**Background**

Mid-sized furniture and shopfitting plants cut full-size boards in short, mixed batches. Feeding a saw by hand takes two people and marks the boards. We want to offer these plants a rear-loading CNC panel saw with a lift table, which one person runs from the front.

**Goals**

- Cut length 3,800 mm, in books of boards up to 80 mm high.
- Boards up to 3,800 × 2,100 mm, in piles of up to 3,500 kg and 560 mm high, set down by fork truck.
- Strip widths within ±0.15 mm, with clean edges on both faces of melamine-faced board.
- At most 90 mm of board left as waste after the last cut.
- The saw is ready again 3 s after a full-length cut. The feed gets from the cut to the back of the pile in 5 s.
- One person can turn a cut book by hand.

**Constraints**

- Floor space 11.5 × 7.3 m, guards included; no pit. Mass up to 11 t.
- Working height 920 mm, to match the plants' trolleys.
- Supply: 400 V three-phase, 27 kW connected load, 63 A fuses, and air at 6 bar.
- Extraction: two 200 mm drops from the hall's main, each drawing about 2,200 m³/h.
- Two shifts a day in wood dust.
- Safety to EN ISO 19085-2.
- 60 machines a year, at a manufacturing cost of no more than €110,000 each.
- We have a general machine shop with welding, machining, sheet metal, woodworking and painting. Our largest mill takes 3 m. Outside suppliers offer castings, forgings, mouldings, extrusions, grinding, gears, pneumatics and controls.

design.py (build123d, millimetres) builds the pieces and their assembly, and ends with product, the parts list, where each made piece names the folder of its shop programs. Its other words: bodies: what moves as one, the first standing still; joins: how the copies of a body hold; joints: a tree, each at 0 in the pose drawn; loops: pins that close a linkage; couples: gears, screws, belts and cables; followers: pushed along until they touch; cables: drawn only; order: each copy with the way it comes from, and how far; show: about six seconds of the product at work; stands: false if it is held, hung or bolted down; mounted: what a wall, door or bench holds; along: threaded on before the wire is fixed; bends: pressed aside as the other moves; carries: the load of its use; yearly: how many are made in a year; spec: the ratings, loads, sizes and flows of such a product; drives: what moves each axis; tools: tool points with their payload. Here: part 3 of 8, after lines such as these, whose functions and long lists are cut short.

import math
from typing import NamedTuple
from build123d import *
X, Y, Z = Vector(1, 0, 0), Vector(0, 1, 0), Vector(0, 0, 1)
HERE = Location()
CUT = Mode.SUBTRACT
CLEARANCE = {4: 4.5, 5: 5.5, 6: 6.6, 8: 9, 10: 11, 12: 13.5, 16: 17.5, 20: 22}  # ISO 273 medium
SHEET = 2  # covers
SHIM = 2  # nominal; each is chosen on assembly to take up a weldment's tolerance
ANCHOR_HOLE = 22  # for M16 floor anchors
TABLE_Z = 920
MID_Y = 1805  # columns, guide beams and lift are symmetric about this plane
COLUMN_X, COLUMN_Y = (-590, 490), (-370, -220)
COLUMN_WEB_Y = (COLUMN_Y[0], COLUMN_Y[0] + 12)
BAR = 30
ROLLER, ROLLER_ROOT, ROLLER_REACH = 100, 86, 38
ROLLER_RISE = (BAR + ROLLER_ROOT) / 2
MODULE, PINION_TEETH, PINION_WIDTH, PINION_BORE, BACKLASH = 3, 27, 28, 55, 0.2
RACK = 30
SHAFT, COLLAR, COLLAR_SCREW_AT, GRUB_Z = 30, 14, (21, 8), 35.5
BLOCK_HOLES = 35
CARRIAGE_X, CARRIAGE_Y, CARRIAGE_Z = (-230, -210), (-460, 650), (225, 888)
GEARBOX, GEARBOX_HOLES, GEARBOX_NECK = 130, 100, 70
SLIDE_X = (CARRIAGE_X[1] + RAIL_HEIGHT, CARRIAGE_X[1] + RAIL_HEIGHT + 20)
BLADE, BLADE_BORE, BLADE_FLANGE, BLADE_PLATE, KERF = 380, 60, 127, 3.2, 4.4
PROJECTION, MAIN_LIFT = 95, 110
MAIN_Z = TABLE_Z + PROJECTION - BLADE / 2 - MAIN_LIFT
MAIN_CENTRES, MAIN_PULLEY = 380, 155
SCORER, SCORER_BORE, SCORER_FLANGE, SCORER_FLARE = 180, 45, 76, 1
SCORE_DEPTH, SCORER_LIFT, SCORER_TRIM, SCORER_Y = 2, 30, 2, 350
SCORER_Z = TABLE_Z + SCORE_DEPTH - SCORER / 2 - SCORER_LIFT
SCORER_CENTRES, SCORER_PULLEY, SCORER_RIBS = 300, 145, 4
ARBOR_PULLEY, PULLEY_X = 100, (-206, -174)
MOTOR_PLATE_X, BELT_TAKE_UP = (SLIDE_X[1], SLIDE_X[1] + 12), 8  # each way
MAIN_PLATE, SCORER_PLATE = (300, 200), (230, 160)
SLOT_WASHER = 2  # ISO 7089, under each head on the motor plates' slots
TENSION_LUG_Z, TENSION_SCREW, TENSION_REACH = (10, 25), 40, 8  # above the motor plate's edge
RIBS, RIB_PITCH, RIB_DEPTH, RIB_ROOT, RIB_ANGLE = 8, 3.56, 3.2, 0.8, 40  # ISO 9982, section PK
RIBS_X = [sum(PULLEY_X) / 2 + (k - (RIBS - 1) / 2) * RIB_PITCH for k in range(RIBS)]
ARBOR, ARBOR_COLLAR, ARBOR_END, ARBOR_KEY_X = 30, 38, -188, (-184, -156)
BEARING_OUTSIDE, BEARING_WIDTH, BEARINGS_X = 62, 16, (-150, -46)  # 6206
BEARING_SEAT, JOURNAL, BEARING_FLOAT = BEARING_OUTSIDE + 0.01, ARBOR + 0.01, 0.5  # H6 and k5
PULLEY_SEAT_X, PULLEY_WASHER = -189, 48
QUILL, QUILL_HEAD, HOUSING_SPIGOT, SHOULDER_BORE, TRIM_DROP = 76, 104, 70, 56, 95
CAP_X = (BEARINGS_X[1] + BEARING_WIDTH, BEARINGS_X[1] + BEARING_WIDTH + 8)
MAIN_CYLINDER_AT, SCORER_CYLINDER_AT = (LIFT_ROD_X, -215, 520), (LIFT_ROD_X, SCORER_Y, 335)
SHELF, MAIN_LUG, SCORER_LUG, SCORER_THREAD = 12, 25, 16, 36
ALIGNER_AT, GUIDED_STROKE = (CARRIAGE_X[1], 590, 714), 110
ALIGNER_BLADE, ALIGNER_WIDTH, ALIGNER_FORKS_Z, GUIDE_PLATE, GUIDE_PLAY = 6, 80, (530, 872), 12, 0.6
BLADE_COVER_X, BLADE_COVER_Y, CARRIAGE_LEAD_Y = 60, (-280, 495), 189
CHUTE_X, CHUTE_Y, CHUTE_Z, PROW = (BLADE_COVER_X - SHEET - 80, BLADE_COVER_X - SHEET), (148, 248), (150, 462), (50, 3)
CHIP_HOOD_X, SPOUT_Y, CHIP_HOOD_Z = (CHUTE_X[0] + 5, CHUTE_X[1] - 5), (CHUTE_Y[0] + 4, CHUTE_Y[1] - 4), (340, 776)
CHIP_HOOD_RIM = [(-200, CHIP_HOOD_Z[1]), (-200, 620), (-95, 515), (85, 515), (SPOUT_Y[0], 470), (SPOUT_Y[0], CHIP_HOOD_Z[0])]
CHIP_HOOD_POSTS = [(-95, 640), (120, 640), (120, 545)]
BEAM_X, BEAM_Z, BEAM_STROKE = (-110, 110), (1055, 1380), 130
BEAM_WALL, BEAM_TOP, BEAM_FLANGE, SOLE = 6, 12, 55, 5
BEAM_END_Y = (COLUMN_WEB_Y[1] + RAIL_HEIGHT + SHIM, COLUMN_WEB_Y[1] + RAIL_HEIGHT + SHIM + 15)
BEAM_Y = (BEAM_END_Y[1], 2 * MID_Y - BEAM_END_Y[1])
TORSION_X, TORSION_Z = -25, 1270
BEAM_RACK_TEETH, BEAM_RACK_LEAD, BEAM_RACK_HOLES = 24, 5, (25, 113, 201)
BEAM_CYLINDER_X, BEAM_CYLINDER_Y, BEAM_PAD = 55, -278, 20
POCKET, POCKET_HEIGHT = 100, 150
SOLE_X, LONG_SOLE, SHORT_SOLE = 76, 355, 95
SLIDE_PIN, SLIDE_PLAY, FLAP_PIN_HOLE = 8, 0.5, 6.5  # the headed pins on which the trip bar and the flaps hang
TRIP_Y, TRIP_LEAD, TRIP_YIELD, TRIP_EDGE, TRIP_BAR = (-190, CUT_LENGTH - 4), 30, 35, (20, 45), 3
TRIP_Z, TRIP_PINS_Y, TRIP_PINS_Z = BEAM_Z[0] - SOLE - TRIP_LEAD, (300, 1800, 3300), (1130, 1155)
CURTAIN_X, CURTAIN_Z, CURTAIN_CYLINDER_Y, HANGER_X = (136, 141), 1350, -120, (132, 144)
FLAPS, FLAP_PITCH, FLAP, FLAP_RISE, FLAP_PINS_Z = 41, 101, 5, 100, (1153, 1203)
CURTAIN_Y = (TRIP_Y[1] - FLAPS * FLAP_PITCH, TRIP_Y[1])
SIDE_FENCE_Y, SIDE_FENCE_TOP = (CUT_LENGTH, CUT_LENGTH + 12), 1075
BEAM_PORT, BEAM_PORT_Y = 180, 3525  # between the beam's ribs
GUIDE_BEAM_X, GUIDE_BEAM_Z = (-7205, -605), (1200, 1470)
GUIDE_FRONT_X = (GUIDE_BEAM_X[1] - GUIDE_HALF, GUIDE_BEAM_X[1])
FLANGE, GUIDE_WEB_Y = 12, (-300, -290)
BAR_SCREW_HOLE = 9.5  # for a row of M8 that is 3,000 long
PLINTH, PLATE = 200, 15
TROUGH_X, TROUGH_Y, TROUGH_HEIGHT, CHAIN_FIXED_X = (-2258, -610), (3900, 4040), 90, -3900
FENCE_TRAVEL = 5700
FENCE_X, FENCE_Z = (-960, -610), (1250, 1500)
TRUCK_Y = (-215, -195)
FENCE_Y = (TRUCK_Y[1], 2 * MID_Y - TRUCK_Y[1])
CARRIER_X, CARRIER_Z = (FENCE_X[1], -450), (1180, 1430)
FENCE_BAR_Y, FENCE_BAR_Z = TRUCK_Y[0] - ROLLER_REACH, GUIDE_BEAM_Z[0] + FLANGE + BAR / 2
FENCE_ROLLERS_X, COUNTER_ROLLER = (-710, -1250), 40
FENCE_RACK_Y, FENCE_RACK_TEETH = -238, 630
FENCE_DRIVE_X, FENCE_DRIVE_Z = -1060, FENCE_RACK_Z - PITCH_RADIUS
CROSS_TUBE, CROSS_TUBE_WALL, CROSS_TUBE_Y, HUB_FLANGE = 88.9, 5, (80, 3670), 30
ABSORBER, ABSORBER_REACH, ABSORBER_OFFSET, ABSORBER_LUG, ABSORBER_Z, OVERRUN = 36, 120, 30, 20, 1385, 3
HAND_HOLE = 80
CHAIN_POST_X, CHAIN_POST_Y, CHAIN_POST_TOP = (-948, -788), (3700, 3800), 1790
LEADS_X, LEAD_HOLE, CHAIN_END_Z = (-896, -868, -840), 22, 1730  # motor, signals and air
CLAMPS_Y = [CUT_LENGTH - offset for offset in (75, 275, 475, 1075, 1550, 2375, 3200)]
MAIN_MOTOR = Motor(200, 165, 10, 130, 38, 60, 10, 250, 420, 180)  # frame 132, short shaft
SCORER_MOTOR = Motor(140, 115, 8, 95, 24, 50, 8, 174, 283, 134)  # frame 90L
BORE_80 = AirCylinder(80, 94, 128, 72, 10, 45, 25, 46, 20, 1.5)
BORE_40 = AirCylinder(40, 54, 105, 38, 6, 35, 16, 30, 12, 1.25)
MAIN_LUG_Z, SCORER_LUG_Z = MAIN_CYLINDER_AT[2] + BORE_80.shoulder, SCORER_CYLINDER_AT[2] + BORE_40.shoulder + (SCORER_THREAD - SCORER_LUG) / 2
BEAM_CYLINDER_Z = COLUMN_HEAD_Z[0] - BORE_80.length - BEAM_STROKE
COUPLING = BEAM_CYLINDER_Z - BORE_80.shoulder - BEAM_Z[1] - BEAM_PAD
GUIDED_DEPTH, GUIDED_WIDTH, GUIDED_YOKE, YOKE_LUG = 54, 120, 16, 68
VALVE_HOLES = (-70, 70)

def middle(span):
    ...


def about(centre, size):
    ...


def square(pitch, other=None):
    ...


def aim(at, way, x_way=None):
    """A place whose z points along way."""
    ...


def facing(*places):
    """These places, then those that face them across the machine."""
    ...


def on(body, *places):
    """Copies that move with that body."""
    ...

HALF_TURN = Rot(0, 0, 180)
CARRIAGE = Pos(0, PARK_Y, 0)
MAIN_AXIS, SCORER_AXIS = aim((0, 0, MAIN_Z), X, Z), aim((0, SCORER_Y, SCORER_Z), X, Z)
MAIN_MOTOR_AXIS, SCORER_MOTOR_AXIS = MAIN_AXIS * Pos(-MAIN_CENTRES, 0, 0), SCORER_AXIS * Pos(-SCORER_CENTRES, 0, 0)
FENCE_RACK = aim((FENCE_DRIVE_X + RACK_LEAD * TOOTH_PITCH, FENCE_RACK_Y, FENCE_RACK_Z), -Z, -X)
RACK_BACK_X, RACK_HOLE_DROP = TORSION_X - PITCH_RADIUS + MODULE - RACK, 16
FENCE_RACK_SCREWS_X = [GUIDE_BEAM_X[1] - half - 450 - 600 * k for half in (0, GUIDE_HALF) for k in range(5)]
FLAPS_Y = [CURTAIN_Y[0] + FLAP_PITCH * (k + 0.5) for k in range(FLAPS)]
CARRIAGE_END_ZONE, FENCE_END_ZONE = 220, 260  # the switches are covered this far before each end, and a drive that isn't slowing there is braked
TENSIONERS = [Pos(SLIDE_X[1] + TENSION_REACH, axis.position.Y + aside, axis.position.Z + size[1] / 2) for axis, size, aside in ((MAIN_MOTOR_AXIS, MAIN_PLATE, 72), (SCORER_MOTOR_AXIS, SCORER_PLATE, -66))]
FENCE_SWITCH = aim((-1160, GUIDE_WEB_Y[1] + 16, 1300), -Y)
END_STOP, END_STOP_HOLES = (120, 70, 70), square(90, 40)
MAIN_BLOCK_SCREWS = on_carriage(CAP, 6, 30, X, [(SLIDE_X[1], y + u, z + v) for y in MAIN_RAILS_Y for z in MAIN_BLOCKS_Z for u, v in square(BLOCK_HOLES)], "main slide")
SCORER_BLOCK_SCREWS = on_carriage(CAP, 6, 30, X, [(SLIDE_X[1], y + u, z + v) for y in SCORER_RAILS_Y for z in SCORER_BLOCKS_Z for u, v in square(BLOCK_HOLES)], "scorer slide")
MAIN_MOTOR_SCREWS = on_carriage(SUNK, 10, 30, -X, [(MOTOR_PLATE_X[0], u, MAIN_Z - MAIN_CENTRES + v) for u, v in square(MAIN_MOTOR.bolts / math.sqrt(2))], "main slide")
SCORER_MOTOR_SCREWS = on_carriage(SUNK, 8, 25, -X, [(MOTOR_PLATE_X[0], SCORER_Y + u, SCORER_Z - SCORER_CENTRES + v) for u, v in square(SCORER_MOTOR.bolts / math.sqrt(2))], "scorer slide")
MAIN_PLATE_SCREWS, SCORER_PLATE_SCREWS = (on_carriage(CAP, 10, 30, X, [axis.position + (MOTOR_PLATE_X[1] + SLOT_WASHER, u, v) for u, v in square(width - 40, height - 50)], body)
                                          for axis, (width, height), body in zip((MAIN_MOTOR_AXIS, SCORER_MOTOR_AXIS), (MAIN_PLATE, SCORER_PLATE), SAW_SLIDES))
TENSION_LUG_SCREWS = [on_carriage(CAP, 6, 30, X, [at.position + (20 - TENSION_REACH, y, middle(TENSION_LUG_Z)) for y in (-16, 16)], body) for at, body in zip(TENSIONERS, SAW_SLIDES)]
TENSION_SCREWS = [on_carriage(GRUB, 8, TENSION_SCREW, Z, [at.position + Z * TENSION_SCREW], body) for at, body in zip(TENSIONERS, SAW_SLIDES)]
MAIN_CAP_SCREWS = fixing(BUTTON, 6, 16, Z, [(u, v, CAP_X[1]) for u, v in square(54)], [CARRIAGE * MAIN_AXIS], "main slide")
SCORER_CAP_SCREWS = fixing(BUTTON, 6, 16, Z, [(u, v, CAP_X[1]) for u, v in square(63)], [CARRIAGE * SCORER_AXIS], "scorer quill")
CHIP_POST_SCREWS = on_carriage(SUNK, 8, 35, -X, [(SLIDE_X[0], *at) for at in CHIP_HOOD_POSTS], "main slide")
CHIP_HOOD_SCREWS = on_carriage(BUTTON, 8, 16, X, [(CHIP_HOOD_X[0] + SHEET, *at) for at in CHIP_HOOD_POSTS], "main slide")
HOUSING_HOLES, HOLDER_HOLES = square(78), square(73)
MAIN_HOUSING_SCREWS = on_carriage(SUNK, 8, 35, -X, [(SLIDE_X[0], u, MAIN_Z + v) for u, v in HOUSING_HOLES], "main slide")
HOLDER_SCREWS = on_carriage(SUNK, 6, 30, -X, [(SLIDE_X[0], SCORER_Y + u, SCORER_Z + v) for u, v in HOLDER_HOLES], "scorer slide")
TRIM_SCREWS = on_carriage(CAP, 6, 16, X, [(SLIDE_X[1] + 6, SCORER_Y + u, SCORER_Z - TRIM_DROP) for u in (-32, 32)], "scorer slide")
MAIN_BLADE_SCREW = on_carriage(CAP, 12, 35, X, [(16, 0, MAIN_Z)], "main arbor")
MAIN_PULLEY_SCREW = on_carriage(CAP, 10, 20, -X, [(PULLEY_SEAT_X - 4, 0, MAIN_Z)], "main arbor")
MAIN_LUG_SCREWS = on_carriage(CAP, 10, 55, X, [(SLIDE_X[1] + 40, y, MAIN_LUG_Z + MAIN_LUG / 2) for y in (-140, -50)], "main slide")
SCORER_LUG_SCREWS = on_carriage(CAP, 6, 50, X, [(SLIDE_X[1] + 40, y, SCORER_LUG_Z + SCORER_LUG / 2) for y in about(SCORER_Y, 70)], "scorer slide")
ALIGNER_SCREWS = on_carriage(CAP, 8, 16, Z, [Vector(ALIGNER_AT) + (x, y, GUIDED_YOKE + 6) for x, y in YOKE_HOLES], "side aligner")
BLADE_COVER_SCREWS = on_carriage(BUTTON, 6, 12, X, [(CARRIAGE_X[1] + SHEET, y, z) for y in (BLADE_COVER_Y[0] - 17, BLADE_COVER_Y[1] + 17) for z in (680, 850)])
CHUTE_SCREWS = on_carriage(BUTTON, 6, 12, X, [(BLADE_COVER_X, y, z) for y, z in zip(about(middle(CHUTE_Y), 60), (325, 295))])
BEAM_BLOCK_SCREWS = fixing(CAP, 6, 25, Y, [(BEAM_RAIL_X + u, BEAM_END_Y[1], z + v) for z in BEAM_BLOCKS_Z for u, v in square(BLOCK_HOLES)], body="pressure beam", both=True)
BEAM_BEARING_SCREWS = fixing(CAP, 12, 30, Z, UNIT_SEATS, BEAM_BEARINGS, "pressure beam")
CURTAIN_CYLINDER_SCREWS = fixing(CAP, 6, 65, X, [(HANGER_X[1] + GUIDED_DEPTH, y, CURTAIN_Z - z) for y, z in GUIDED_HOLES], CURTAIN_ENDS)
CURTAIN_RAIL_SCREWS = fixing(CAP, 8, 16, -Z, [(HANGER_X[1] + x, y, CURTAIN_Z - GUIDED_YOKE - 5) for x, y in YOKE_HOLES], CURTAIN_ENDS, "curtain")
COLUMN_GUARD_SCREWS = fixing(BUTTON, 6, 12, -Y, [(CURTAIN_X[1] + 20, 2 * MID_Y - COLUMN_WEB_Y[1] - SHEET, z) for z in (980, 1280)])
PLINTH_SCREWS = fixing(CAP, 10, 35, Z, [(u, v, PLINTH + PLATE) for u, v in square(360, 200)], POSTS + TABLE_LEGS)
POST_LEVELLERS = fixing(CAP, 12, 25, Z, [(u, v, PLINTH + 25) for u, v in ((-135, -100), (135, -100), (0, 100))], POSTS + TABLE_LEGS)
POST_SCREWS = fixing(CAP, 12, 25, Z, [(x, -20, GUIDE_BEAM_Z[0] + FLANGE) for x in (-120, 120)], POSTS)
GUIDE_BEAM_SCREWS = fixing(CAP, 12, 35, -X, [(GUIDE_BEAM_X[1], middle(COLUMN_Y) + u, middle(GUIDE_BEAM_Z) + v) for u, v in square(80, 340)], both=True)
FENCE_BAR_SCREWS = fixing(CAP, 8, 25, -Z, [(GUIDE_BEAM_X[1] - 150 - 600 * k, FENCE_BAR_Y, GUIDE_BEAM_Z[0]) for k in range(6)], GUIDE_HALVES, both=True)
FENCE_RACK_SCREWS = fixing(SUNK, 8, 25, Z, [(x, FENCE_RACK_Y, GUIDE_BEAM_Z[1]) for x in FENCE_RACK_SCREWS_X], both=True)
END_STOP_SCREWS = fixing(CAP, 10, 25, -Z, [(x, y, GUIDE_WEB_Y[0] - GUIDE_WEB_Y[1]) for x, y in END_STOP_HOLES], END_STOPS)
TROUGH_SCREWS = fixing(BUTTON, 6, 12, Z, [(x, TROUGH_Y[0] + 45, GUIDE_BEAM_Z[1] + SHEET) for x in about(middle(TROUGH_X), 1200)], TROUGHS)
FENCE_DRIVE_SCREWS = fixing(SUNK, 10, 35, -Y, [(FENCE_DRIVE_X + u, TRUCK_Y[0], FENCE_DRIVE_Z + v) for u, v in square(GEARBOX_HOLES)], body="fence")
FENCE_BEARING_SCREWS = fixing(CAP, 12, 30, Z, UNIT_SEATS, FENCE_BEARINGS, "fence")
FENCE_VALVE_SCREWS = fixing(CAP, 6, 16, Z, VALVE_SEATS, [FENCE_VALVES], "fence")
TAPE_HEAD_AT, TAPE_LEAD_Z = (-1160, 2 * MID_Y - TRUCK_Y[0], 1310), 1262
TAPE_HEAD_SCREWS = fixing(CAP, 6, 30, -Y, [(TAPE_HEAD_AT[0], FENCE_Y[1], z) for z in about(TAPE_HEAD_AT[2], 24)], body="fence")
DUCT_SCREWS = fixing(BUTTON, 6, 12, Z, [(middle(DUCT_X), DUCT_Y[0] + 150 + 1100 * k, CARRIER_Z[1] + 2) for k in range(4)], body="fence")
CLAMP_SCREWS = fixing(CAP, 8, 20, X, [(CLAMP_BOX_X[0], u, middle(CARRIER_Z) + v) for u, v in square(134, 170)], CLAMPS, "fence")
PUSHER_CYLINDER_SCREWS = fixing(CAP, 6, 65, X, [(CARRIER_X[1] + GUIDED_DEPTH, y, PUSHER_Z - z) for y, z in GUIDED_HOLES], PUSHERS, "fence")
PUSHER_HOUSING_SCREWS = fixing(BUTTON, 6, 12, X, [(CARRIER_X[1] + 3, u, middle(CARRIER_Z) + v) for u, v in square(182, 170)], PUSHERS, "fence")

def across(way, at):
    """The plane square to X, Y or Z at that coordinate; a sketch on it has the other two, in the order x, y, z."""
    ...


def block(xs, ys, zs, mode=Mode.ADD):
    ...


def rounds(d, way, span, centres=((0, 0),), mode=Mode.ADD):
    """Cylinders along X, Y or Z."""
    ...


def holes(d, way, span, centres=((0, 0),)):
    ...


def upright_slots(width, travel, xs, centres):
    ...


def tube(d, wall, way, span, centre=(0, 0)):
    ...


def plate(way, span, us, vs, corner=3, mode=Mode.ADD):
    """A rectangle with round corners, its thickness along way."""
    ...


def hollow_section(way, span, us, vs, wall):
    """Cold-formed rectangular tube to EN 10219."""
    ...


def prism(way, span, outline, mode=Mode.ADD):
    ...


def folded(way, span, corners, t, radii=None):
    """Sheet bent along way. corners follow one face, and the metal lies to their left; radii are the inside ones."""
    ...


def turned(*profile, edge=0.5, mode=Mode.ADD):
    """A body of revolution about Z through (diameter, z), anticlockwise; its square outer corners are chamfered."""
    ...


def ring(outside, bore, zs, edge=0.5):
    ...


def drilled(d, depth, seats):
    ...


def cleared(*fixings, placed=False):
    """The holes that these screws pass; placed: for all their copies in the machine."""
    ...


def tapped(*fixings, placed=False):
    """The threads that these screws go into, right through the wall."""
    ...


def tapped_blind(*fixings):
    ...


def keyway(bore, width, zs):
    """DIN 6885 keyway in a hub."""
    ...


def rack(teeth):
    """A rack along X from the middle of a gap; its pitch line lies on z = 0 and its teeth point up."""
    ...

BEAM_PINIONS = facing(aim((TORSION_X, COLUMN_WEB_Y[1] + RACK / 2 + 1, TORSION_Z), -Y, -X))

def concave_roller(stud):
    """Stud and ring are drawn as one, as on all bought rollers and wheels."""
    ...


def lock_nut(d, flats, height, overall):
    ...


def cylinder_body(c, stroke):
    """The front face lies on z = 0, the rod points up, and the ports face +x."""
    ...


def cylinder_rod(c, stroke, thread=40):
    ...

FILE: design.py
def make_main_slide():
    with BuildPart() as p:
        plate(X, SLIDE_X, (-160, 160), (MAIN_Z - MAIN_CENTRES - 110, MAIN_Z + 65), 15)
        holes(MAIN_MOTOR.shaft + 36 + 2 * BELT_TAKE_UP, X, SLIDE_X, [(0, MAIN_Z - MAIN_CENTRES)])
        holes(HOUSING_SPIGOT, X, SLIDE_X, [(0, MAIN_Z)])
        cleared(MAIN_BLOCK_SCREWS, MAIN_HOUSING_SCREWS, CHIP_POST_SCREWS)
        tapped(MAIN_LUG_SCREWS, MAIN_PLATE_SCREWS, TENSION_LUG_SCREWS[0])
    return p.part


def make_scorer_slide():
    with BuildPart() as p:
        plate(X, SLIDE_X, about(SCORER_Y, 264), (SCORER_LUG_Z - 5, SCORER_Z + 59), 15)
        holes(SCORER_MOTOR.shaft + 36 + 2 * BELT_TAKE_UP, X, SLIDE_X, [(SCORER_Y, SCORER_Z - SCORER_CENTRES)])
        holes(QUILL + 4, X, SLIDE_X, [(SCORER_Y, SCORER_Z)])
        cleared(SCORER_BLOCK_SCREWS, HOLDER_SCREWS)
        tapped(TRIM_SCREWS, SCORER_LUG_SCREWS, SCORER_PLATE_SCREWS, TENSION_LUG_SCREWS[1])
    return p.part


def motor_plate(m, axis, size, motor_screws, plate_screws):
    """Slides on its slots to tension the belt."""
    _, y, z = axis.position
    plate(X, MOTOR_PLATE_X, about(y, size[0]), about(z, size[1]), 10)
    holes(m.spigot + 0.5, X, MOTOR_PLATE_X, [(y, z)])
    upright_slots(CLEARANCE[10], 2 * BELT_TAKE_UP, MOTOR_PLATE_X, [(seat.position.Y, seat.position.Z) for seat in plate_screws.seats])
    cleared(motor_screws)


def make_main_motor_plate():
    with BuildPart() as p:
        motor_plate(MAIN_MOTOR, MAIN_MOTOR_AXIS, MAIN_PLATE, MAIN_MOTOR_SCREWS, MAIN_PLATE_SCREWS)
    return p.part


def make_scorer_motor_plate():
    with BuildPart() as p:
        motor_plate(SCORER_MOTOR, SCORER_MOTOR_AXIS, SCORER_PLATE, SCORER_MOTOR_SCREWS, SCORER_PLATE_SCREWS)
    return p.part


def make_motor_plate_washer():
    with BuildPart() as p:
        ring(20, 10.5, (0, SLOT_WASHER), edge=0)
    return p.part


def make_tension_lug():
    """Its screw pushes the motor plate down, to 750 N a strand on the main belt and 170 on the scorer's."""
    with BuildPart() as p:
        _, y, z = TENSIONERS[0].position
        block((SLIDE_X[1], SLIDE_X[1] + 20), about(y, 50), [z + rise for rise in TENSION_LUG_Z])
        cleared(TENSION_LUG_SCREWS[0])
        tapped(TENSION_SCREWS[0])
    return p.part


def make_tension_nut():
    with BuildPart() as p:
        nut(8, 13, 4)
    return p.part


def make_main_lift_lug():
    with BuildPart() as p:
        block((SLIDE_X[1], SLIDE_X[1] + 40), (MAIN_CYLINDER_AT[1] - 25, -30), (MAIN_LUG_Z, MAIN_LUG_Z + MAIN_LUG))
        holes(BORE_80.rod_thread + 0.5, Z, (MAIN_LUG_Z, MAIN_LUG_Z + MAIN_LUG), [MAIN_CYLINDER_AT[:2]])
        cleared(MAIN_LUG_SCREWS)
    return p.part


def make_scorer_lift_lug():
    with BuildPart() as p:
        block((SLIDE_X[1], SLIDE_X[1] + 40), about(SCORER_Y, 100), (SCORER_LUG_Z, SCORER_LUG_Z + SCORER_LUG))
        holes(BORE_40.rod_thread + 0.5, Z, (SCORER_LUG_Z, SCORER_LUG_Z + SCORER_LUG), [SCORER_CYLINDER_AT[:2]])
        cleared(SCORER_LUG_SCREWS)
    return p.part


def nut(d, flats, height):
    with BuildSketch() as sketch:
        RegularPolygon(flats / 2, 6, major_radius=False)
        Circle(d / 2, mode=CUT)
    extrude(sketch.sketch, height)


def make_main_rod_nut():
    with BuildPart() as p:
        nut(20, 30, 10)
    return p.part


def make_scorer_rod_nut():
    """The pair sets and locks the depth of the score."""
    with BuildPart() as p:
        nut(12, 18, 6)
    return p.part


# The spindles' pieces are drawn about their axis, with z for the machine's x.
MAIN_SPINDLE, SCORER_SPINDLE = CARRIAGE * MAIN_AXIS, CARRIAGE * SCORER_AXIS
ARBORS = on("main arbor", MAIN_SPINDLE) + on("scorer arbor", SCORER_SPINDLE)
MAIN_MOTOR_AT, SCORER_MOTOR_AT = (CARRIAGE * axis * Pos(0, 0, MOTOR_PLATE_X[1]) * Rot(180, 0, 0) for axis in (MAIN_MOTOR_AXIS, SCORER_MOTOR_AXIS))
MAIN_PINS, SCORER_PINS, DRIVE_PIN = [(-50, 0), (50, 0)], [(-30, 0), (30, 0)], 6


def motor_housing(m, side):
    """The flange lies on z = 0 and the shaft points up; the terminal box stands on that side in y."""
    with BuildSketch(Plane.XY.offset(-0.12 * m.length)) as fins:
        Circle(0.44 * m.body)
        with PolarLocations(0.45 * m.body, 24):
            Rectangle(0.098 * m.body, 4)
    extrude(fins.sketch, -0.63 * m.length)
    turned((0, -0.12 * m.length), (m.flange, -0.12 * m.length), (m.flange, 0), (m.spigot - 0.1, 0), (m.spigot - 0.1, 3), (0, 3))
    turned((0, -m.length), (m.body - 24, -m.length), (m.body, 12 - m.length), (m.body, -0.75 * m.length), (0, -0.75 * m.length))  # fan cowl
    block(about(0, 0.5 * m.body), (0, side * m.box), (-0.69 * m.length, -0.38 * m.length))
    turned((0, -0.7 * m.length), (m.body / 2 + 1, -0.7 * m.length), (m.body / 2 + 1, -0.2 * m.length), (m.shaft + 7.1, -0.2 * m.length), (m.shaft + 7.1, 3), (0, 3), edge=0, mode=CUT)
    holes(m.thread, Z, (-20, 0), square(m.bolts / math.sqrt(2)))


def motor_rotor(m):
    low, high = 0.1 - 0.7 * m.length, -0.1 - 0.2 * m.length
    turned((0, low), (m.body / 2, low), (m.body / 2, high), (m.shaft + 7, high), (m.shaft + 7, 5), (m.shaft, 5), (m.shaft, m.shaft_length), (0, m.shaft_length))
    block((0, m.shaft / 2 + 3), about(0, m.key), (7, m.shaft_length - 3))
    holes(10, Z, (m.shaft_length - 22, m.shaft_length))


def motor_threads(m):
    return [female(m.thread, (u, v, 0), -20) for u, v in square(m.bolts / math.sqrt(2))]


def bearing_seats():
    """The inside of a spindle housing from its nose to its tail. A cap clamps the front bearing against its shoulder; the rear one floats."""
    rear, front = BEARINGS_X[0] + BEARING_WIDTH + BEARING_FLOAT, BEARINGS_X[1]
    return [(BEARING_SEAT, CAP_X[0]), (BEARING_SEAT, front), (SHOULDER_BORE, front), (SHOULDER_BORE, rear), (BEARING_SEAT, rear), (BEARING_SEAT, -155)]


def arbor(flange, bore, pins):
    seat, face = BEARINGS_X[1] + BEARING_WIDTH, -BLADE_PLATE / 2
    turned((0, ARBOR_END), (JOURNAL, ARBOR_END), (JOURNAL, seat), (ARBOR_COLLAR, seat), (ARBOR_COLLAR, -16), (flange, -16), (flange, face), (bore, face), (bore, 6), (0, 6))
    tapped_blind(MAIN_BLADE_SCREW._replace(seats=[Pos(0, 0, 16)]), MAIN_PULLEY_SCREW._replace(seats=[aim((0, 0, PULLEY_SEAT_X - 4), -Z)]))
    for d, end, inward in ((12, 6, -1), (10, ARBOR_END, 1)):
        turned((0, end), (d + 1, end), (d, end + inward / 2), (0, end + inward / 2), edge=0, mode=CUT)  # centres
    holes(DRIVE_PIN, Z, (-16, face), pins)
    key_shape(CUT)


def key_shape(mode):
    with BuildSketch(across(X, ARBOR / 2 - 4)) as sketch:
        with Locations((0, middle(ARBOR_KEY_X))):
            SlotOverall(ARBOR_KEY_X[1] - ARBOR_KEY_X[0], 8, rotation=90)
    extrude(sketch.sketch, 7, mode=mode)


def clamping_flange(flange, bore, pins):
    turned((bore + 0.2, BLADE_PLATE / 2), (flange, BLADE_PLATE / 2), (flange, 16), (CLEARANCE[12], 16), (CLEARANCE[12], 8), (bore + 0.2, 8))
    holes(DRIVE_PIN + 0.6, Z, (0, 16), pins)  # pinned like the blade, so that neither cutting nor braking turns the end screw

def saw_blade(d, bore, teeth, pins, hand, flare=0):
    """hand: the way round in which the hooked teeth cut; flare: how much wider the rim is at its root than at its tips."""
    step, root = hand * 360 / teeth, about(0, KERF + flare)
    outline = [Vector(d / 2 - drop, 0).rotate(Axis.Z, (k + part) * step) for k in range(teeth) for part, drop in ((0, 0), (-0.08, 8), (0.3, 8), (0.55, 2))]
    prism(Z, root, outline)
    for side in (-1, 1):
        holes(d - 20, Z, sorted((side * BLADE_PLATE / 2, side * KERF)))  # the plate is thinner than the carbide rim
        if flare:
            turned((d + 20, side * (KERF - flare) / 2), (d + 20, side * KERF), (d - 40, side * (KERF / 2 + flare)), edge=0, mode=CUT)
    holes(bore + 0.04, Z, root)
    holes(DRIVE_PIN + 0.6, Z, root, pins)


def belt_grooves(d):
    mouth = RIB_ROOT / 2 + (RIB_DEPTH + 0.2) * math.tan(math.radians(RIB_ANGLE / 2))
    for z in RIBS_X:
        turned((d - 2 * RIB_DEPTH, z - RIB_ROOT / 2), (d + 0.4, z - mouth), (d + 0.4, z + mouth), (d - 2 * RIB_DEPTH, z + RIB_ROOT / 2), edge=0, mode=CUT)


def motor_pulley(d, m):
    bore, shoulder = m.shaft + 0.02, MOTOR_PLATE_X[1] - 5
    turned((bore, PULLEY_X[0]), (d, PULLEY_X[0]), (d, PULLEY_X[1]), (m.shaft + 30, PULLEY_X[1]), (m.shaft + 30, shoulder), (bore, shoulder))
    keyway(m.shaft, m.key, (PULLEY_X[0], shoulder))
    belt_grooves(d)


def belt(centres, pulley, ribs):
    """Its back is drawn without the ribs."""
    lean = math.degrees(math.asin((pulley - ARBOR_PULLEY) / 2 / centres))
    with BuildSketch(Plane.XY.offset(middle(PULLEY_X) - ribs * RIB_PITCH / 2)) as sketch:
        for grow, mode in ((2.5, Mode.ADD), (0, CUT)):
            small = [Vector(ARBOR_PULLEY / 2 + grow, 0).rotate(Axis.Z, a) for a in (lean - 90, 0, 90 - lean)]
            large = [Vector(pulley / 2 + grow, 0).rotate(Axis.Z, a) - X * centres for a in (90 - lean, 180, 270 + lean)]
            with BuildLine():
                ThreePointArc(*small)
                Line(small[2], large[0])
                ThreePointArc(*large)
                Line(large[2], small[0])
            make_face(mode=mode)
    extrude(sketch.sketch, ribs * RIB_PITCH, dir=Z)


def make_main_motor():
    with BuildPart() as p:
        motor_housing(MAIN_MOTOR, -1)
    return p.part


def make_main_motor_rotor():
    with BuildPart() as p:
        motor_rotor(MAIN_MOTOR)
    return p.part


def make_scorer_motor():
    with BuildPart() as p:
        motor_housing(SCORER_MOTOR, 1)
    return p.part


def make_scorer_motor_rotor():
    with BuildPart() as p:
        motor_rotor(SCORER_MOTOR)
    return p.part


def make_main_motor_pulley():
    with BuildPart() as p:
        motor_pulley(MAIN_PULLEY, MAIN_MOTOR)
    return p.part


def make_scorer_motor_pulley():
    with BuildPart() as p:
        motor_pulley(SCORER_PULLEY, SCORER_MOTOR)
    return p.part


def make_arbor_pulley():
    """Its hub clamps the inner rings and their spacer against the arbor's collar."""
    with BuildPart() as p:
        hub, bore, recess = BEARINGS_X[0], JOURNAL + 0.02, PULLEY_WASHER + 2
        turned((recess, PULLEY_X[0]), (ARBOR_PULLEY, PULLEY_X[0]), (ARBOR_PULLEY, PULLEY_X[1]), (50, PULLEY_X[1]), (50, hub - 2), (41, hub - 2), (41, hub), (bore, hub), (bore, PULLEY_SEAT_X), (recess, PULLEY_SEAT_X))
        keyway(ARBOR, 8, (PULLEY_X[0], hub))
        belt_grooves(ARBOR_PULLEY)
    return p.part


def make_main_belt():
    with BuildPart() as p:
        belt(MAIN_CENTRES, MAIN_PULLEY, RIBS)
    return p.part


def make_scorer_belt():
    with BuildPart() as p:
        belt(SCORER_CENTRES, SCORER_PULLEY, SCORER_RIBS)
    return p.part


def make_main_spindle_housing():
    with BuildPart() as p:
        turned((HOUSING_SPIGOT - 0.04, -155), (HOUSING_SPIGOT - 0.04, SLIDE_X[1]), (128, SLIDE_X[1]), (128, SLIDE_X[1] + 15), (90, SLIDE_X[1] + 15), (90, CAP_X[0]), *bearing_seats())
        holes(8, Z, (SLIDE_X[1], SLIDE_X[1] + 15), HOUSING_HOLES)
        tapped_blind(MAIN_CAP_SCREWS)
    return p.part


def make_bearing_cap():
    with BuildPart() as p:
        rounds(100, Z, CAP_X)
        holes(SHOULDER_BORE - 2, Z, CAP_X)
        cleared(MAIN_CAP_SCREWS)
    return p.part


def make_scorer_quill():
    with BuildPart() as p:
        neck = CAP_X[0] - 12
        turned((QUILL - 0.05, -155), (QUILL - 0.05, neck), (QUILL_HEAD, neck), (QUILL_HEAD, CAP_X[0]), *bearing_seats())
        tapped(SCORER_CAP_SCREWS)
    return p.part


def make_quill_holder():
    with BuildPart() as p:
        turned((QUILL, SLIDE_X[1]), (118, SLIDE_X[1]), (118, SLIDE_X[1] + 12), (92, SLIDE_X[1] + 12), (92, -55), (QUILL, -55))
        holes(6, Z, (SLIDE_X[1], SLIDE_X[1] + 12), HOLDER_HOLES)
    return p.part


def make_trim_arm():
    """The cap of the quill's front bearing; the stepper shifts the quill by it and keeps it from turning."""
    with BuildPart() as p:
        plate(Z, CAP_X, (-TRIM_DROP - 18, 50), (-50, 50), 15)
        holes(SHOULDER_BORE - 2, Z, CAP_X)
        cleared(SCORER_CAP_SCREWS)
        holes(CLEARANCE[6], Z, CAP_X, [(-TRIM_DROP, 0)])
    return p.part


def make_trim_stepper():
    with BuildPart() as p:
        plate(Z, (0, 6), (-22, 22), (-40, 40))
        plate(Z, (6, 66), (-21, 21), (-21, 21), 5)
        rounds(22, Z, (66, 90))
        holes(12.1, Z, (50, 90))
        holes(18, Z, (41, 56))
        holes(CLEARANCE[6], Z, (0, 6), [(0, -32), (0, 32)])
    return p.part


def make_trim_stepper_rod():
    with BuildPart() as p:
        tip = CAP_X[0] - SLIDE_X[1]
        turned((0, 43.5), (17, 43.5), (17, 53.5), (12, 53.5), (12, tip), (6, tip), (6, tip - 12), (0, tip - 12), edge=0)
    return p.part


def make_spindle_bearing_outer_ring():
    with BuildPart() as p:
        ring(BEARING_OUTSIDE, 42.1, (0, BEARING_WIDTH))
    return p.part


def make_spindle_bearing_inner_ring():
    with BuildPart() as p:
        ring(42, ARBOR, (0, BEARING_WIDTH))
    return p.part


def make_bearing_spacer():
    with BuildPart() as p:
        ring(ARBOR_COLLAR, ARBOR + 0.2, (BEARINGS_X[0] + BEARING_WIDTH, BEARINGS_X[1]))
    return p.part


def make_main_arbor():
    with BuildPart() as p:
        arbor(BLADE_FLANGE, BLADE_BORE, MAIN_PINS)
        holes(11.5, Z, (CAP_X[1], 0), [(seat.position.X, seat.position.Y) for seat in MAIN_CAP_SCREWS.seats])  # the bearing cap's screws go in here
    return p.part


def make_scorer_arbor():
    with BuildPart() as p:
        arbor(SCORER_FLANGE, SCORER_BORE, SCORER_PINS)
    return p.part


def make_arbor_key():
    with BuildPart() as p:
        key_shape(Mode.ADD)
    return p.part


def make_pulley_washer():
    with BuildPart() as p:
        tube(PULLEY_WASHER, (PULLEY_WASHER - CLEARANCE[10]) / 2, Z, (PULLEY_SEAT_X - 4, PULLEY_SEAT_X))
    return p.part


def make_drive_pin():
    """Through blade and flange, so that no torque reaches the blade's screw."""
    with BuildPart() as p:
        turned((0, 0), (DRIVE_PIN, 0), (DRIVE_PIN, 20), (0, 20))
    return p.part


def make_main_blade():
    with BuildPart() as p:
        saw_blade(BLADE, BLADE_BORE, 72, MAIN_PINS, -1)
    return p.part


def make_scoring_blade():
    """Conical: 2 deep, its groove is 0.2 wider than the main kerf."""
    with BuildPart() as p:
        saw_blade(SCORER, SCORER_BORE, 36, SCORER_PINS, 1, SCORER_FLARE)
    return p.part


def make_main_blade_flange():
    with BuildPart() as p:
        clamping_flange(BLADE_FLANGE, BLADE_BORE, MAIN_PINS)
    return p.part


def make_scorer_flange():
    with BuildPart() as p:
        clamping_flange(SCORER_FLANGE, SCORER_BORE, SCORER_PINS)
    return p.part


def make_blade_cover():
    with BuildPart() as p:
        foot, front, (near, far) = CARRIAGE_X[1] + SHEET, (BLADE_COVER_X - SHEET, BLADE_COVER_X), BLADE_COVER_Y
        folded(Z, (630, 885), [(foot, near - 32), (foot, near), (BLADE_COVER_X, near), (BLADE_COVER_X, far), (foot, far), (foot, far + 32)], SHEET)
        prism(X, front, [(-260, 630), (-260, 580), (138, 580), (138, 280), (256, 280), (256, 630)])  # apron, which carries the chute
        for y, width in ((0, 260), (SCORER_Y, 140)):
            plate(X, front, about(y, width), (755, 900), 10, CUT)  # the blades' flanges come off here
        cleared(BLADE_COVER_SCREWS, CHUTE_SCREWS)
    return p.part


def make_chip_hood_side():
    """The hood rises with the main blade and shuts it in up to the table; its spout slides in the chute."""
    with BuildPart() as p:
        prism(X, (0, SHEET), [*CHIP_HOOD_RIM, *((SPOUT_Y[1], z) for z in CHIP_HOOD_Z)])
        upright_slots(BLADE_FLANGE + 5, 200, (0, SHEET), [(0, MAIN_Z + 100)])
        holes(CLEARANCE[8], X, (0, SHEET), CHIP_HOOD_POSTS)  # for the screws in one side, and their key in the other
    return p.part


def make_chip_hood_floor():
    with BuildPart() as p:
        folded(X, (CHIP_HOOD_X[0] + SHEET, CHIP_HOOD_X[1] - SHEET), CHIP_HOOD_RIM, SHEET)
    return p.part


def make_chip_hood_wall():
    with BuildPart() as p:
        block((CHIP_HOOD_X[0] + SHEET, CHIP_HOOD_X[1] - SHEET), (SPOUT_Y[1] - SHEET, SPOUT_Y[1]), CHIP_HOOD_Z)
    return p.part


def make_chip_hood_post():
    with BuildPart() as p:
        rounds(20, X, (SLIDE_X[1], CHIP_HOOD_X[0]), CHIP_HOOD_POSTS[:1])
        tapped_blind(CHIP_POST_SCREWS, CHIP_HOOD_SCREWS)
    return p.part


PROWS = [CARRIAGE * Pos(middle(CHUTE_X), y, CHUTE_Z[0]) * turn * Pos(0, -sum(PROW) / math.sqrt(2), 0) * Rot(0, 0, 45) for y, turn in zip(CHUTE_Y, (HERE, HALF_TURN))]


def make_chip_chute():
    with BuildPart() as p:
        hollow_section(Z, CHUTE_Z, CHUTE_X, CHUTE_Y, SHEET)
        cleared(CHUTE_SCREWS)
    return p.part


def make_chute_prow():
    """Parts the channel's lips."""
    with BuildPart() as p:
        leg, wall = PROW
        prism(Z, (0, 56), [(0, 0), (leg, 0), (leg, wall), (wall, wall), (wall, leg), (0, leg)])
    return p.part


def make_chute_nut():
    with BuildPart() as p:
        lock_nut(6, 10, 5.2, 7)
    return p.part


def make_side_aligner():
    """Rises through the saw slot and presses the strips against the right-angle fence."""
    with BuildPart() as p:
        plate(X, about(0, ALIGNER_BLADE), about(ALIGNER_AT[1], ALIGNER_WIDTH), [z - GUIDED_STROKE for z in (ALIGNER_FORKS_Z[0] - 5, TABLE_Z + PROJECTION)])
    return p.part


def make_aligner_lug():
    with BuildPart() as p:
        low = ALIGNER_AT[2] + GUIDED_YOKE
        block((CARRIAGE_X[1] + 4, -ALIGNER_BLADE / 2), about(ALIGNER_AT[1], YOKE_LUG), (low, low + 6))
        cleared(ALIGNER_SCREWS)
    return p.part


def make_aligner_fork():
    """The two forks take the aligner's thrust; its cylinder only lifts it."""
    with BuildPart() as p:
        zs, y = (0, GUIDE_PLATE), ALIGNER_AT[1]
        block((CARRIAGE_X[1], 15), about(y, GUIDED_WIDTH), zs)
        plate(Z, zs, (-10, 30), about(y, ALIGNER_WIDTH + GUIDE_PLAY), 4, CUT)
        plate(Z, zs, about(CARRIAGE_X[1] + GUIDED_DEPTH / 2, 20), about(y, 60), 8, CUT)  # for the driver
    return p.part


def make_valve_terminal():
    with BuildPart() as p:
        plate(Z, (0, 6), (-80, 80), (-40, 40))
        block((-60, 60), (-40, 40), (6, 30))
        for x in range(-50, 51, 20):
            block(about(x, 18), (-36, 36), (30, 60))
        holes(CLEARANCE[6], Z, (0, 6), [(x, 0) for x in VALVE_HOLES])
    return p.part


# Pressure beam

def beam_wall(fence_ys):
    folded(Y, BEAM_Y, [(BEAM_X[0], BEAM_Z[1] - BEAM_TOP), (BEAM_X[0], BEAM_Z[0]), (BEAM_X[0] + BEAM_FLANGE, BEAM_Z[0])], BEAM_WALL, [8])
    for y in (BEAM_Y[0] + 45, BEAM_Y[1] - 45):
        plate(X, about(BEAM_X[0], 20), about(y, 60), (BEAM_Z[0] + 45, BEAM_Z[1] - 40), 8, CUT)  # hand holes
    plate(X, (BEAM_X[0], 0), fence_ys, (BEAM_Z[0] - 20, SIDE_FENCE_TOP + BEAM_STROKE + 5), 5, CUT)  # it straddles the right-angle fence


def soles(start, end, length):
    """The middles of as many soles as go between two pockets."""
    count = int((end - start) // (length + 2))
    return [middle((start, end)) + (k - (count - 1) / 2) * (length + 2) for k in range(count)]


LANDS = list(zip([BEAM_Y[0]] + [y + POCKET / 2 for y in sorted(CLAMPS_Y)], [y - POCKET / 2 for y in sorted(CLAMPS_Y)]))
SHORT_LANDS_Y = [middle(land) for land in LANDS if not soles(*land, LONG_SOLE)]
BEAM_CYLINDERS = facing(aim((BEAM_CYLINDER_X, BEAM_CYLINDER_Y, BEAM_CYLINDER_Z), -Z))
BEAM_PADS = facing(Pos(BEAM_CYLINDER_X, BEAM_CYLINDER_Y, BEAM_Z[1] + BEAM_PAD))


def make_beam_rear_wall():
    with BuildPart() as p:
        beam_wall((CLAMPS_Y[0], SIDE_FENCE_Y[1] + 6))
        for y in CLAMPS_Y:
            plate(X, (BEAM_X[0], 0), about(y, POCKET), (BEAM_Z[0] - 20, BEAM_Z[0] + POCKET_HEIGHT), 10, CUT)
    return p.part


def make_beam_front_wall():
    with BuildPart() as p:
        beam_wall(about(2 * MID_Y - middle(SIDE_FENCE_Y), 24))
        holes(6, X, about(BEAM_X[0], 20), [(2 * MID_Y - y, z) for y in TRIP_PINS_Y for z in TRIP_PINS_Z])
    return p.part


def make_beam_top_plate():
    with BuildPart() as p:
        block(BEAM_X, BEAM_Y, (BEAM_Z[1] - BEAM_TOP, BEAM_Z[1]))
        holes(BEAM_PORT - 8, Z, BEAM_Z, [(0, BEAM_PORT_Y)])
    return p.part


def make_beam_rib():
    """Props the flange where a narrow strip takes the beam's whole force: two in each short land, and one in front, at the right-angle fence.."""
    wall, edge, low, high, clip = BEAM_X[0] + BEAM_WALL, BEAM_X[0] + BEAM_FLANGE, BEAM_Z[0] + BEAM_WALL, BEAM_Z[1] - BEAM_TOP, 10
    with BuildPart() as p:
        prism(Y, about(0, BEAM_WALL), [(wall + clip, low), (edge, low), (edge, high), (wall, high), (wall, low + clip)])
    return p.part


def make_beam_end_plate():
    with BuildPart() as p:
        plate(Y, BEAM_END_Y, BEAM_X, BEAM_Z)
        plate(Y, BEAM_END_Y, (-8, 8), (BEAM_Z[0] - 20, BEAM_Z[0] + PROJECTION + 10), 6, CUT)  # for the blade
        holes(SHAFT + 15, Y, BEAM_END_Y, [(TORSION_X, TORSION_Z)])
        cleared(BEAM_BLOCK_SCREWS)
        tapped(BEAM_BEARING_SCREWS, placed=True)
    return p.part


def make_block_shim():
    """Fits the welded beam between the welded columns."""
    with BuildPart() as p:
        plate(Z, (0, SHIM), about(0, 58), about(0, 50))
        holes(CLEARANCE[6], Z, (0, SHIM), square(BLOCK_HOLES))
    return p.part


def make_beam_pad():
    with BuildPart() as p:
        plate(Z, (-BEAM_PAD, 0), (-40, 40), (-24, 24))
        holes(20, Z, (-BEAM_PAD, 0))
    return p.part


def make_beam_spigot():
    with BuildPart() as p:
        tube(BEAM_PORT, 4, Z, (0, 200))
    return p.part


def make_torsion_shaft():
    with BuildPart() as p:
        rounds(SHAFT, Z, about(0, 2 * (MID_Y - BEAM_PINIONS[0].position.Y) + PINION_WIDTH))
    return p.part


def make_beam_rack():
    with BuildPart() as p:
        rack(BEAM_RACK_TEETH)
        holes(8, Y, about(0, RACK), [(x, -RACK_HOLE_DROP) for x in BEAM_RACK_HOLES])
    return p.part


def make_long_sole():
    with BuildPart() as p:
        plate(Z, (-SOLE, 0), (-20, 20), about(0, LONG_SOLE))
    return p.part


def make_short_sole():
    with BuildPart() as p:
        plate(Z, (-SOLE, 0), (-20, 20), about(0, SHORT_SOLE))
    return p.part


def pin_slots(xs, ys, pins_z, rise):
    """The piece hangs on the upper pin of each pair, and can rise so far."""
    upright_slots(SLIDE_PIN + SLIDE_PLAY, pins_z[1] - pins_z[0] + rise - SLIDE_PLAY, xs, [(y, middle(pins_z) - rise / 2) for y in ys])


def headed_pin(shank, sheet):
    top = sheet + SLIDE_PLAY
    turned((0, -6), (shank, -6), (shank, 0), (SLIDE_PIN, 0), (SLIDE_PIN, top), (16, top), (16, top + 3), (0, top + 3), edge=0.3)


TRIP_X = (BEAM_X[1] + SLIDE_PLAY / 2, BEAM_X[1] + SLIDE_PLAY / 2 + TRIP_EDGE[0])


def make_trip_bar():
    """Hangs 30 below the soles and yields under 60 N."""
    with BuildPart() as p:
        low = TRIP_Z + TRIP_EDGE[1]
        folded(Y, TRIP_Y, [(TRIP_X[0], TRIP_PINS_Z[1] + 18), (TRIP_X[0], low), (TRIP_X[1], low)], TRIP_BAR, [4])
        pin_slots(TRIP_X, TRIP_PINS_Y, TRIP_PINS_Z, TRIP_YIELD)
    return p.part


def make_trip_bar_pin():
    with BuildPart() as p:
        headed_pin(6, TRIP_BAR)
        with BuildSketch(p.faces().sort_by(Axis.Z)[-1]):
            RegularPolygon(2, 6, major_radius=False)
        extrude(amount=-2.5, mode=CUT)
    return p.part


def make_trip_strip():
    """Touched more than 6 above the book's height, it sends the beam back up."""
    with BuildPart() as p:
        plate(Y, TRIP_Y, [x + 1 for x in TRIP_X], (TRIP_Z, TRIP_Z + TRIP_EDGE[1]))
    return p.part


def make_curtain_hanger():
    """Stands out from the column's web and carries one of the curtain's two cylinders."""
    with BuildPart() as p:
        block(HANGER_X, (COLUMN_WEB_Y[1], CURTAIN_CYLINDER_Y + GUIDED_WIDTH / 2), (CURTAIN_Z, CURTAIN_Z + 160))
        tapped(CURTAIN_CYLINDER_SCREWS, placed=True)
    return p.part


def make_curtain_rail():
    """Lowers the flaps to the table before the beam and the blades move."""
    with BuildPart() as p:
        top = CURTAIN_Z - GUIDED_YOKE
        folded(Y, CURTAIN_Y, [(HANGER_X[1] + GUIDED_DEPTH - 4, top), (CURTAIN_X[0], top), (CURTAIN_X[0], FLAP_PINS_Z[0] - 13)], CURTAIN_X[1] - CURTAIN_X[0], [6])
        holes(FLAP_PIN_HOLE, X, CURTAIN_X, [(y, z) for y in FLAPS_Y for z in FLAP_PINS_Z])
        cleared(CURTAIN_RAIL_SCREWS, placed=True)
    return p.part


def make_curtain_flap():
    """Each stops by itself on the work or on the table, and its pins go on down in the slot."""
    with BuildPart() as p:
        block((0, FLAP), about(0, FLAP_PITCH - 2), (TABLE_Z + GUIDED_STROKE, FLAP_PINS_Z[1] + 17))
        pin_slots((0, FLAP), [0], FLAP_PINS_Z, FLAP_RISE)
    return p.part


def make_flap_pin():
    """Driven out from behind to change a flap."""
    with BuildPart() as p:
        headed_pin(FLAP_PIN_HOLE + 0.05, FLAP)
    return p.part


def make_column_guard():
    """Carries the curtain's line on from the right-angle fence to the far column's web."""
    with BuildPart() as p:
        x, web = CURTAIN_X[1], 2 * MID_Y - COLUMN_WEB_Y[1]
        folded(Z, (TABLE_Z + 3, CURTAIN_Z - 10), [(x + 35, web), (x, web), (x, SIDE_FENCE_Y[1] + 3)], SHEET)
        cleared(COLUMN_GUARD_SCREWS)
    return p.part


def make_beam_valve():
    """Without current it lifts the beam."""
    with BuildPart() as p:
        plate(Z, (0, 6), (-80, 80), (-30, 30))
        block((-58, 58), (-30, 30), (6, 40))
        for x in (-25, 25):
            block(about(x, 30), (-20, 20), (40, 60))  # the two coils
        holes(CLEARANCE[6], Z, (0, 6), [(x, 0) for x in VALVE_HOLES])
    return p.part


def make_beam_cylinder():
    with BuildPart() as p:
        cylinder_body(BORE_80, BEAM_STROKE)
    return p.part


def make_beam_cylinder_rod():
    with BuildPart() as p:
        cylinder_rod(BORE_80, BEAM_STROKE)
    return p.part


def make_floating_coupling():
    with BuildPart() as p:
        turned((0, -18), (20, -18), (20, 0), (32, 0), (32, 14), (56, 14), (56, 60), (34, 60), (34, COUPLING), (20, COUPLING), (20, COUPLING - 42), (0, COUPLING - 42))
    return p.part


# Guide beams: I-sections welded from flats

GUIDE_REAR_X = (GUIDE_BEAM_X[0], GUIDE_FRONT_X[0])
LOWER_FLANGE_Z, GUIDE_WEB_Z = (GUIDE_BEAM_Z[0], GUIDE_BEAM_Z[0] + FLANGE), (GUIDE_BEAM_Z[0] + FLANGE, GUIDE_BEAM_Z[1] - FLANGE)
UPPER_FLANGE_Z = (GUIDE_WEB_Z[1], GUIDE_BEAM_Z[1])


def turned_over(zs):
    """The near place, and the far one with the flat turned over."""
    return [HERE, Pos(0, 2 * MID_Y, sum(zs)) * Rot(180, 0, 0)]


def lower_flange(xs):
    block(xs, COLUMN_Y, LOWER_FLANGE_Z)
    drilled(BAR_SCREW_HOLE, FLANGE, FENCE_BAR_SCREWS.places)
    cleared(POST_SCREWS, placed=True)


def upper_flange(xs, ys):
    block(xs, ys, UPPER_FLANGE_Z)
    cleared(FENCE_RACK_SCREWS, placed=True)
    tapped(TROUGH_SCREWS, placed=True)


def make_front_lower_flange():
    with BuildPart() as p:
        lower_flange(GUIDE_FRONT_X)
    return p.part


def make_rear_lower_flange():
    with BuildPart() as p:
        lower_flange(GUIDE_REAR_X)
    return p.part


def make_near_upper_flange():
    with BuildPart() as p:
        upper_flange(GUIDE_FRONT_X, COLUMN_Y)
    return p.part


def make_far_upper_flange():
    with BuildPart() as p:
        upper_flange(GUIDE_FRONT_X, [2 * MID_Y - y for y in COLUMN_Y])
    return p.part


def make_front_guide_web():
    with BuildPart() as p:
        block(GUIDE_FRONT_X, GUIDE_WEB_Y, GUIDE_WEB_Z)
    return p.part


def make_rear_guide_web():
    with BuildPart() as p:
        block(GUIDE_REAR_X, GUIDE_WEB_Y, GUIDE_WEB_Z)
        cleared(END_STOP_SCREWS, placed=True)
    return p.part


def make_guide_beam_end_plate():
    with BuildPart() as p:
        plate(X, (GUIDE_BEAM_X[1], COLUMN_X[0]), COLUMN_Y, about(middle(GUIDE_BEAM_Z), 400))
        cleared(GUIDE_BEAM_SCREWS)
    return p.part


def make_fence_guide_bar():
    with BuildPart() as p:
        rounds(BAR, X, (GUIDE_FRONT_X[0] - 20, GUIDE_FRONT_X[1] - 20), [(FENCE_BAR_Y, FENCE_BAR_Z)])
        tapped_blind(FENCE_BAR_SCREWS)
    return p.part


def make_fence_rack():
    with BuildPart() as p:
        rack(FENCE_RACK_TEETH)
        holes(8, Z, (MODULE - RACK, MODULE - RACK + 16), [(FENCE_RACK.position.X - x, 0) for x in FENCE_RACK_SCREWS_X])
    return p.part


def make_rack_shim():
    """Sets the mesh of the fence's rack at each screw."""
    with BuildPart() as p:
        plate(Z, (0, SHIM), about(0, 60), about(0, RACK))
        holes(CLEARANCE[8], Z, (0, SHIM))
    return p.part


def make_fence_limit_cam():
    """Covers the fence's switch, with 4 mm to spare, over the end zone and the buffers' stroke."""
    with BuildPart() as p:
        block((-FENCE_END_ZONE, 60), (0, 12), about(0, 30))
    return p.part


def make_fence_end_stop():
    with BuildPart() as p:
        block(about(0, END_STOP[0]), about(0, END_STOP[1]), (0, END_STOP[2]))
        tapped_blind(END_STOP_SCREWS)
    return p.part


def make_fence_buffer():
    """A pair takes the fence's 1,000 J at full speed in 50 mm, with 13 kN each."""
    with BuildPart() as p:
        neck = ABSORBER_REACH - 10
        turned((0, -50), (ABSORBER, -50), (ABSORBER, neck - 50), (10, neck - 50), (10, neck), (25, neck), (25, ABSORBER_REACH), (0, ABSORBER_REACH))
    return p.part


def make_fence_buffer_lug():
    with BuildPart() as p:
        block((-ABSORBER_OFFSET - 8, ABSORBER_OFFSET), (-36, 36), (-ABSORBER_LUG, 0))
        holes(ABSORBER, Z, (-ABSORBER_LUG, 0))
    return p.part


def make_fence_buffer_nut():
    with BuildPart() as p:
        nut(ABSORBER, 46, 8)
    return p.part


def make_magnetic_tape():
    with BuildPart() as p:
        block(about(0, FENCE_TRAVEL + 250), (-1.5, 0), (-5, 5))
    return p.part


def make_chain_trough():
    with BuildPart() as p:
        floor, rim = GUIDE_BEAM_Z[1], GUIDE_BEAM_Z[1] + TROUGH_HEIGHT
        folded(X, TROUGH_X, [(TROUGH_Y[0], rim), (TROUGH_Y[0], floor), (TROUGH_Y[1], floor), (TROUGH_Y[1], rim)], SHEET)
        cleared(TROUGH_SCREWS)
    return p.part


def make_guide_post():
    """Channel 400 x 110."""
    with BuildPart() as p:
        prism(Z, (PLINTH + PLATE, GUIDE_BEAM_Z[0] - PLATE), [(-200, 55), (-200, -55), (200, -55), (200, 55), (186, 55), (186, -41), (-186, -41), (-186, 55)])
    return p.part


def make_post_head():
    with BuildPart() as p:
        plate(Z, (GUIDE_BEAM_Z[0] - PLATE, GUIDE_BEAM_Z[0]), (-215, 215), (-70, 55))
        tapped(POST_SCREWS)
    return p.part


def make_foot_plate():
    with BuildPart() as p:
        plate(Z, (PLINTH, PLINTH + PLATE), (-215, 215), (-130, 130), 10)
        cleared(PLINTH_SCREWS)
        tapped(POST_LEVELLERS)
    return p.part


def make_plinth():
    with BuildPart() as p:
        hollow_section(X, (-236, 236), (-150, 150), (0, PLINTH), 10)
        for d, z in ((ANCHOR_HOLE, 0), (45, PLINTH)):
            holes(d, Z, about(z, 30), [(-100, 0), (100, 0)])  # anchors, and the way to their nuts
        tapped(PLINTH_SCREWS)
    return p.part


def make_plinth_end():
    with BuildPart() as p:
        plate(X, (236, 240), (-147, 147), (3, PLINTH - 3), 17)
    return p.part


# Program fence

def make_fence_beam():
    with BuildPart() as p:
        hollow_section(Y, FENCE_Y, FENCE_X, FENCE_Z, 6)
        holes(HAND_HOLE, Z, about(FENCE_Z[1], 20), [(middle(CHAIN_POST_X), middle(CHAIN_POST_Y))])
        holes(HAND_HOLE, Z, about(FENCE_Z[0], 20), [(middle(CHAIN_POST_X), middle(CHAIN_POST_Y)), (LEADS_X[1], 150), (FENCE_X[1] - 90, -50)])  # under each turn of the leads, which are drawn in by their bare ends
        holes(LEAD_HOLE, X, about(FENCE_X[0], 20), FENCE_REAR_LEADS)
        holes(LEAD_HOLE, X, about(FENCE_X[1], 20), FENCE_FRONT_LEADS)
    return p.part


FENCE_REAR_LEADS, FENCE_FRONT_LEADS = [(120, 1300), (180, 1300)], [(-80, 1450), (-20, 1450)]


def make_clamp_carrier():
    with BuildPart() as p:
        hollow_section(Y, FENCE_Y, CARRIER_X, CARRIER_Z, 8)
        tapped(CLAMP_SCREWS, PUSHER_CYLINDER_SCREWS, PUSHER_HOUSING_SCREWS, DUCT_SCREWS, FENCE_VALVE_SCREWS, placed=True)
    return p.part


def truck(ys, shaft_hole):
    plate(Y, ys, (-1320, CARRIER_X[1] + 8), (1145, FENCE_Z[1] + 8), 20)
    holes(20, Y, ys, [(x, FENCE_BAR_Z + ROLLER_RISE) for x in FENCE_ROLLERS_X])
    holes(16.5, Y, ys, [(x, GUIDE_BEAM_Z[0] - COUNTER_ROLLER / 2) for x in FENCE_ROLLERS_X])
    holes(shaft_hole, Y, ys, [(FENCE_DRIVE_X, FENCE_DRIVE_Z)])


def make_drive_truck():
    with BuildPart() as p:
        truck(TRUCK_Y, GEARBOX_NECK + 1)
        cleared(FENCE_DRIVE_SCREWS)
        drilled(18, 120, [FENCE_SWITCH])
    return p.part

def make_far_truck():
    with BuildPart() as p:
        truck((FENCE_Y[1], TAPE_HEAD_AT[1]), SHAFT + 15)
        tapped(FENCE_BEARING_SCREWS, placed=True)
        cleared(TAPE_HEAD_SCREWS)
        holes(LEAD_HOLE, Y, (FENCE_Y[1], TAPE_HEAD_AT[1]), [(TAPE_HEAD_AT[0], TAPE_LEAD_Z)])
    return p.part


CROSS_HUBS = [aim((FENCE_DRIVE_X, y, FENCE_DRIVE_Z), way) * Pos(0, 0, HUB_FLANGE - PINION_WIDTH / 2) for y, way in zip(CROSS_TUBE_Y, (-Y, Y))]


def make_fence_cross_shaft():
    """A torque tube: at the rated force the far pinion lags 0.07 mm."""
    with BuildPart() as p:
        tube(CROSS_TUBE, CROSS_TUBE_WALL, Z, CROSS_TUBE_Y)
    return p.part


def make_cross_shaft_hub():
    with BuildPart() as p:
        top, spigot = PINION_WIDTH / 2, CROSS_TUBE - 2 * CROSS_TUBE_WALL - 0.4
        seam = top - HUB_FLANGE
        turned((PINION_BORE, seam - 10), (spigot, seam - 10), (spigot, seam), (CROSS_TUBE, seam), (CROSS_TUBE, top), (PINION_BORE, top))
    return p.part


def make_fence_pinion_shaft():
    with BuildPart() as p:
        rounds(SHAFT, Z, (FENCE_RACK_Y - CROSS_TUBE_Y[0], PINION_WIDTH / 2))
    return p.part


FENCE_ROLLERS = facing(*(aim((x, TRUCK_Y[0], FENCE_BAR_Z + ROLLER_RISE), -Y) for x in FENCE_ROLLERS_X))


def make_floating_roller():
    """Its ring floats 4 each way on needles, so that only the far bar locates the fence."""
    with BuildPart() as p:
        concave_roller(20)
        rounds(40, Z, (ROLLER_REACH + 15, ROLLER_REACH + 19))
        for z in (ROLLER_REACH - 20, ROLLER_REACH + 20):
            rounds(52, Z, about(z, 2))
    return p.part


COUNTER_ROLLERS = facing(*(aim((x, TRUCK_Y[0], GUIDE_BEAM_Z[0] - COUNTER_ROLLER / 2), -Y) for x in FENCE_ROLLERS_X))


def make_counter_roller():
    with BuildPart() as p:
        turned((0, -42), (16, -42), (16, 0), (28, 0), (28, 6), (COUNTER_ROLLER - 0.1, 6), (COUNTER_ROLLER - 0.1, 26), (0, 26))
    return p.part


def make_counter_roller_nut():
    with BuildPart() as p:
        lock_nut(16, 24, 14.8, 19.6)
    return p.part
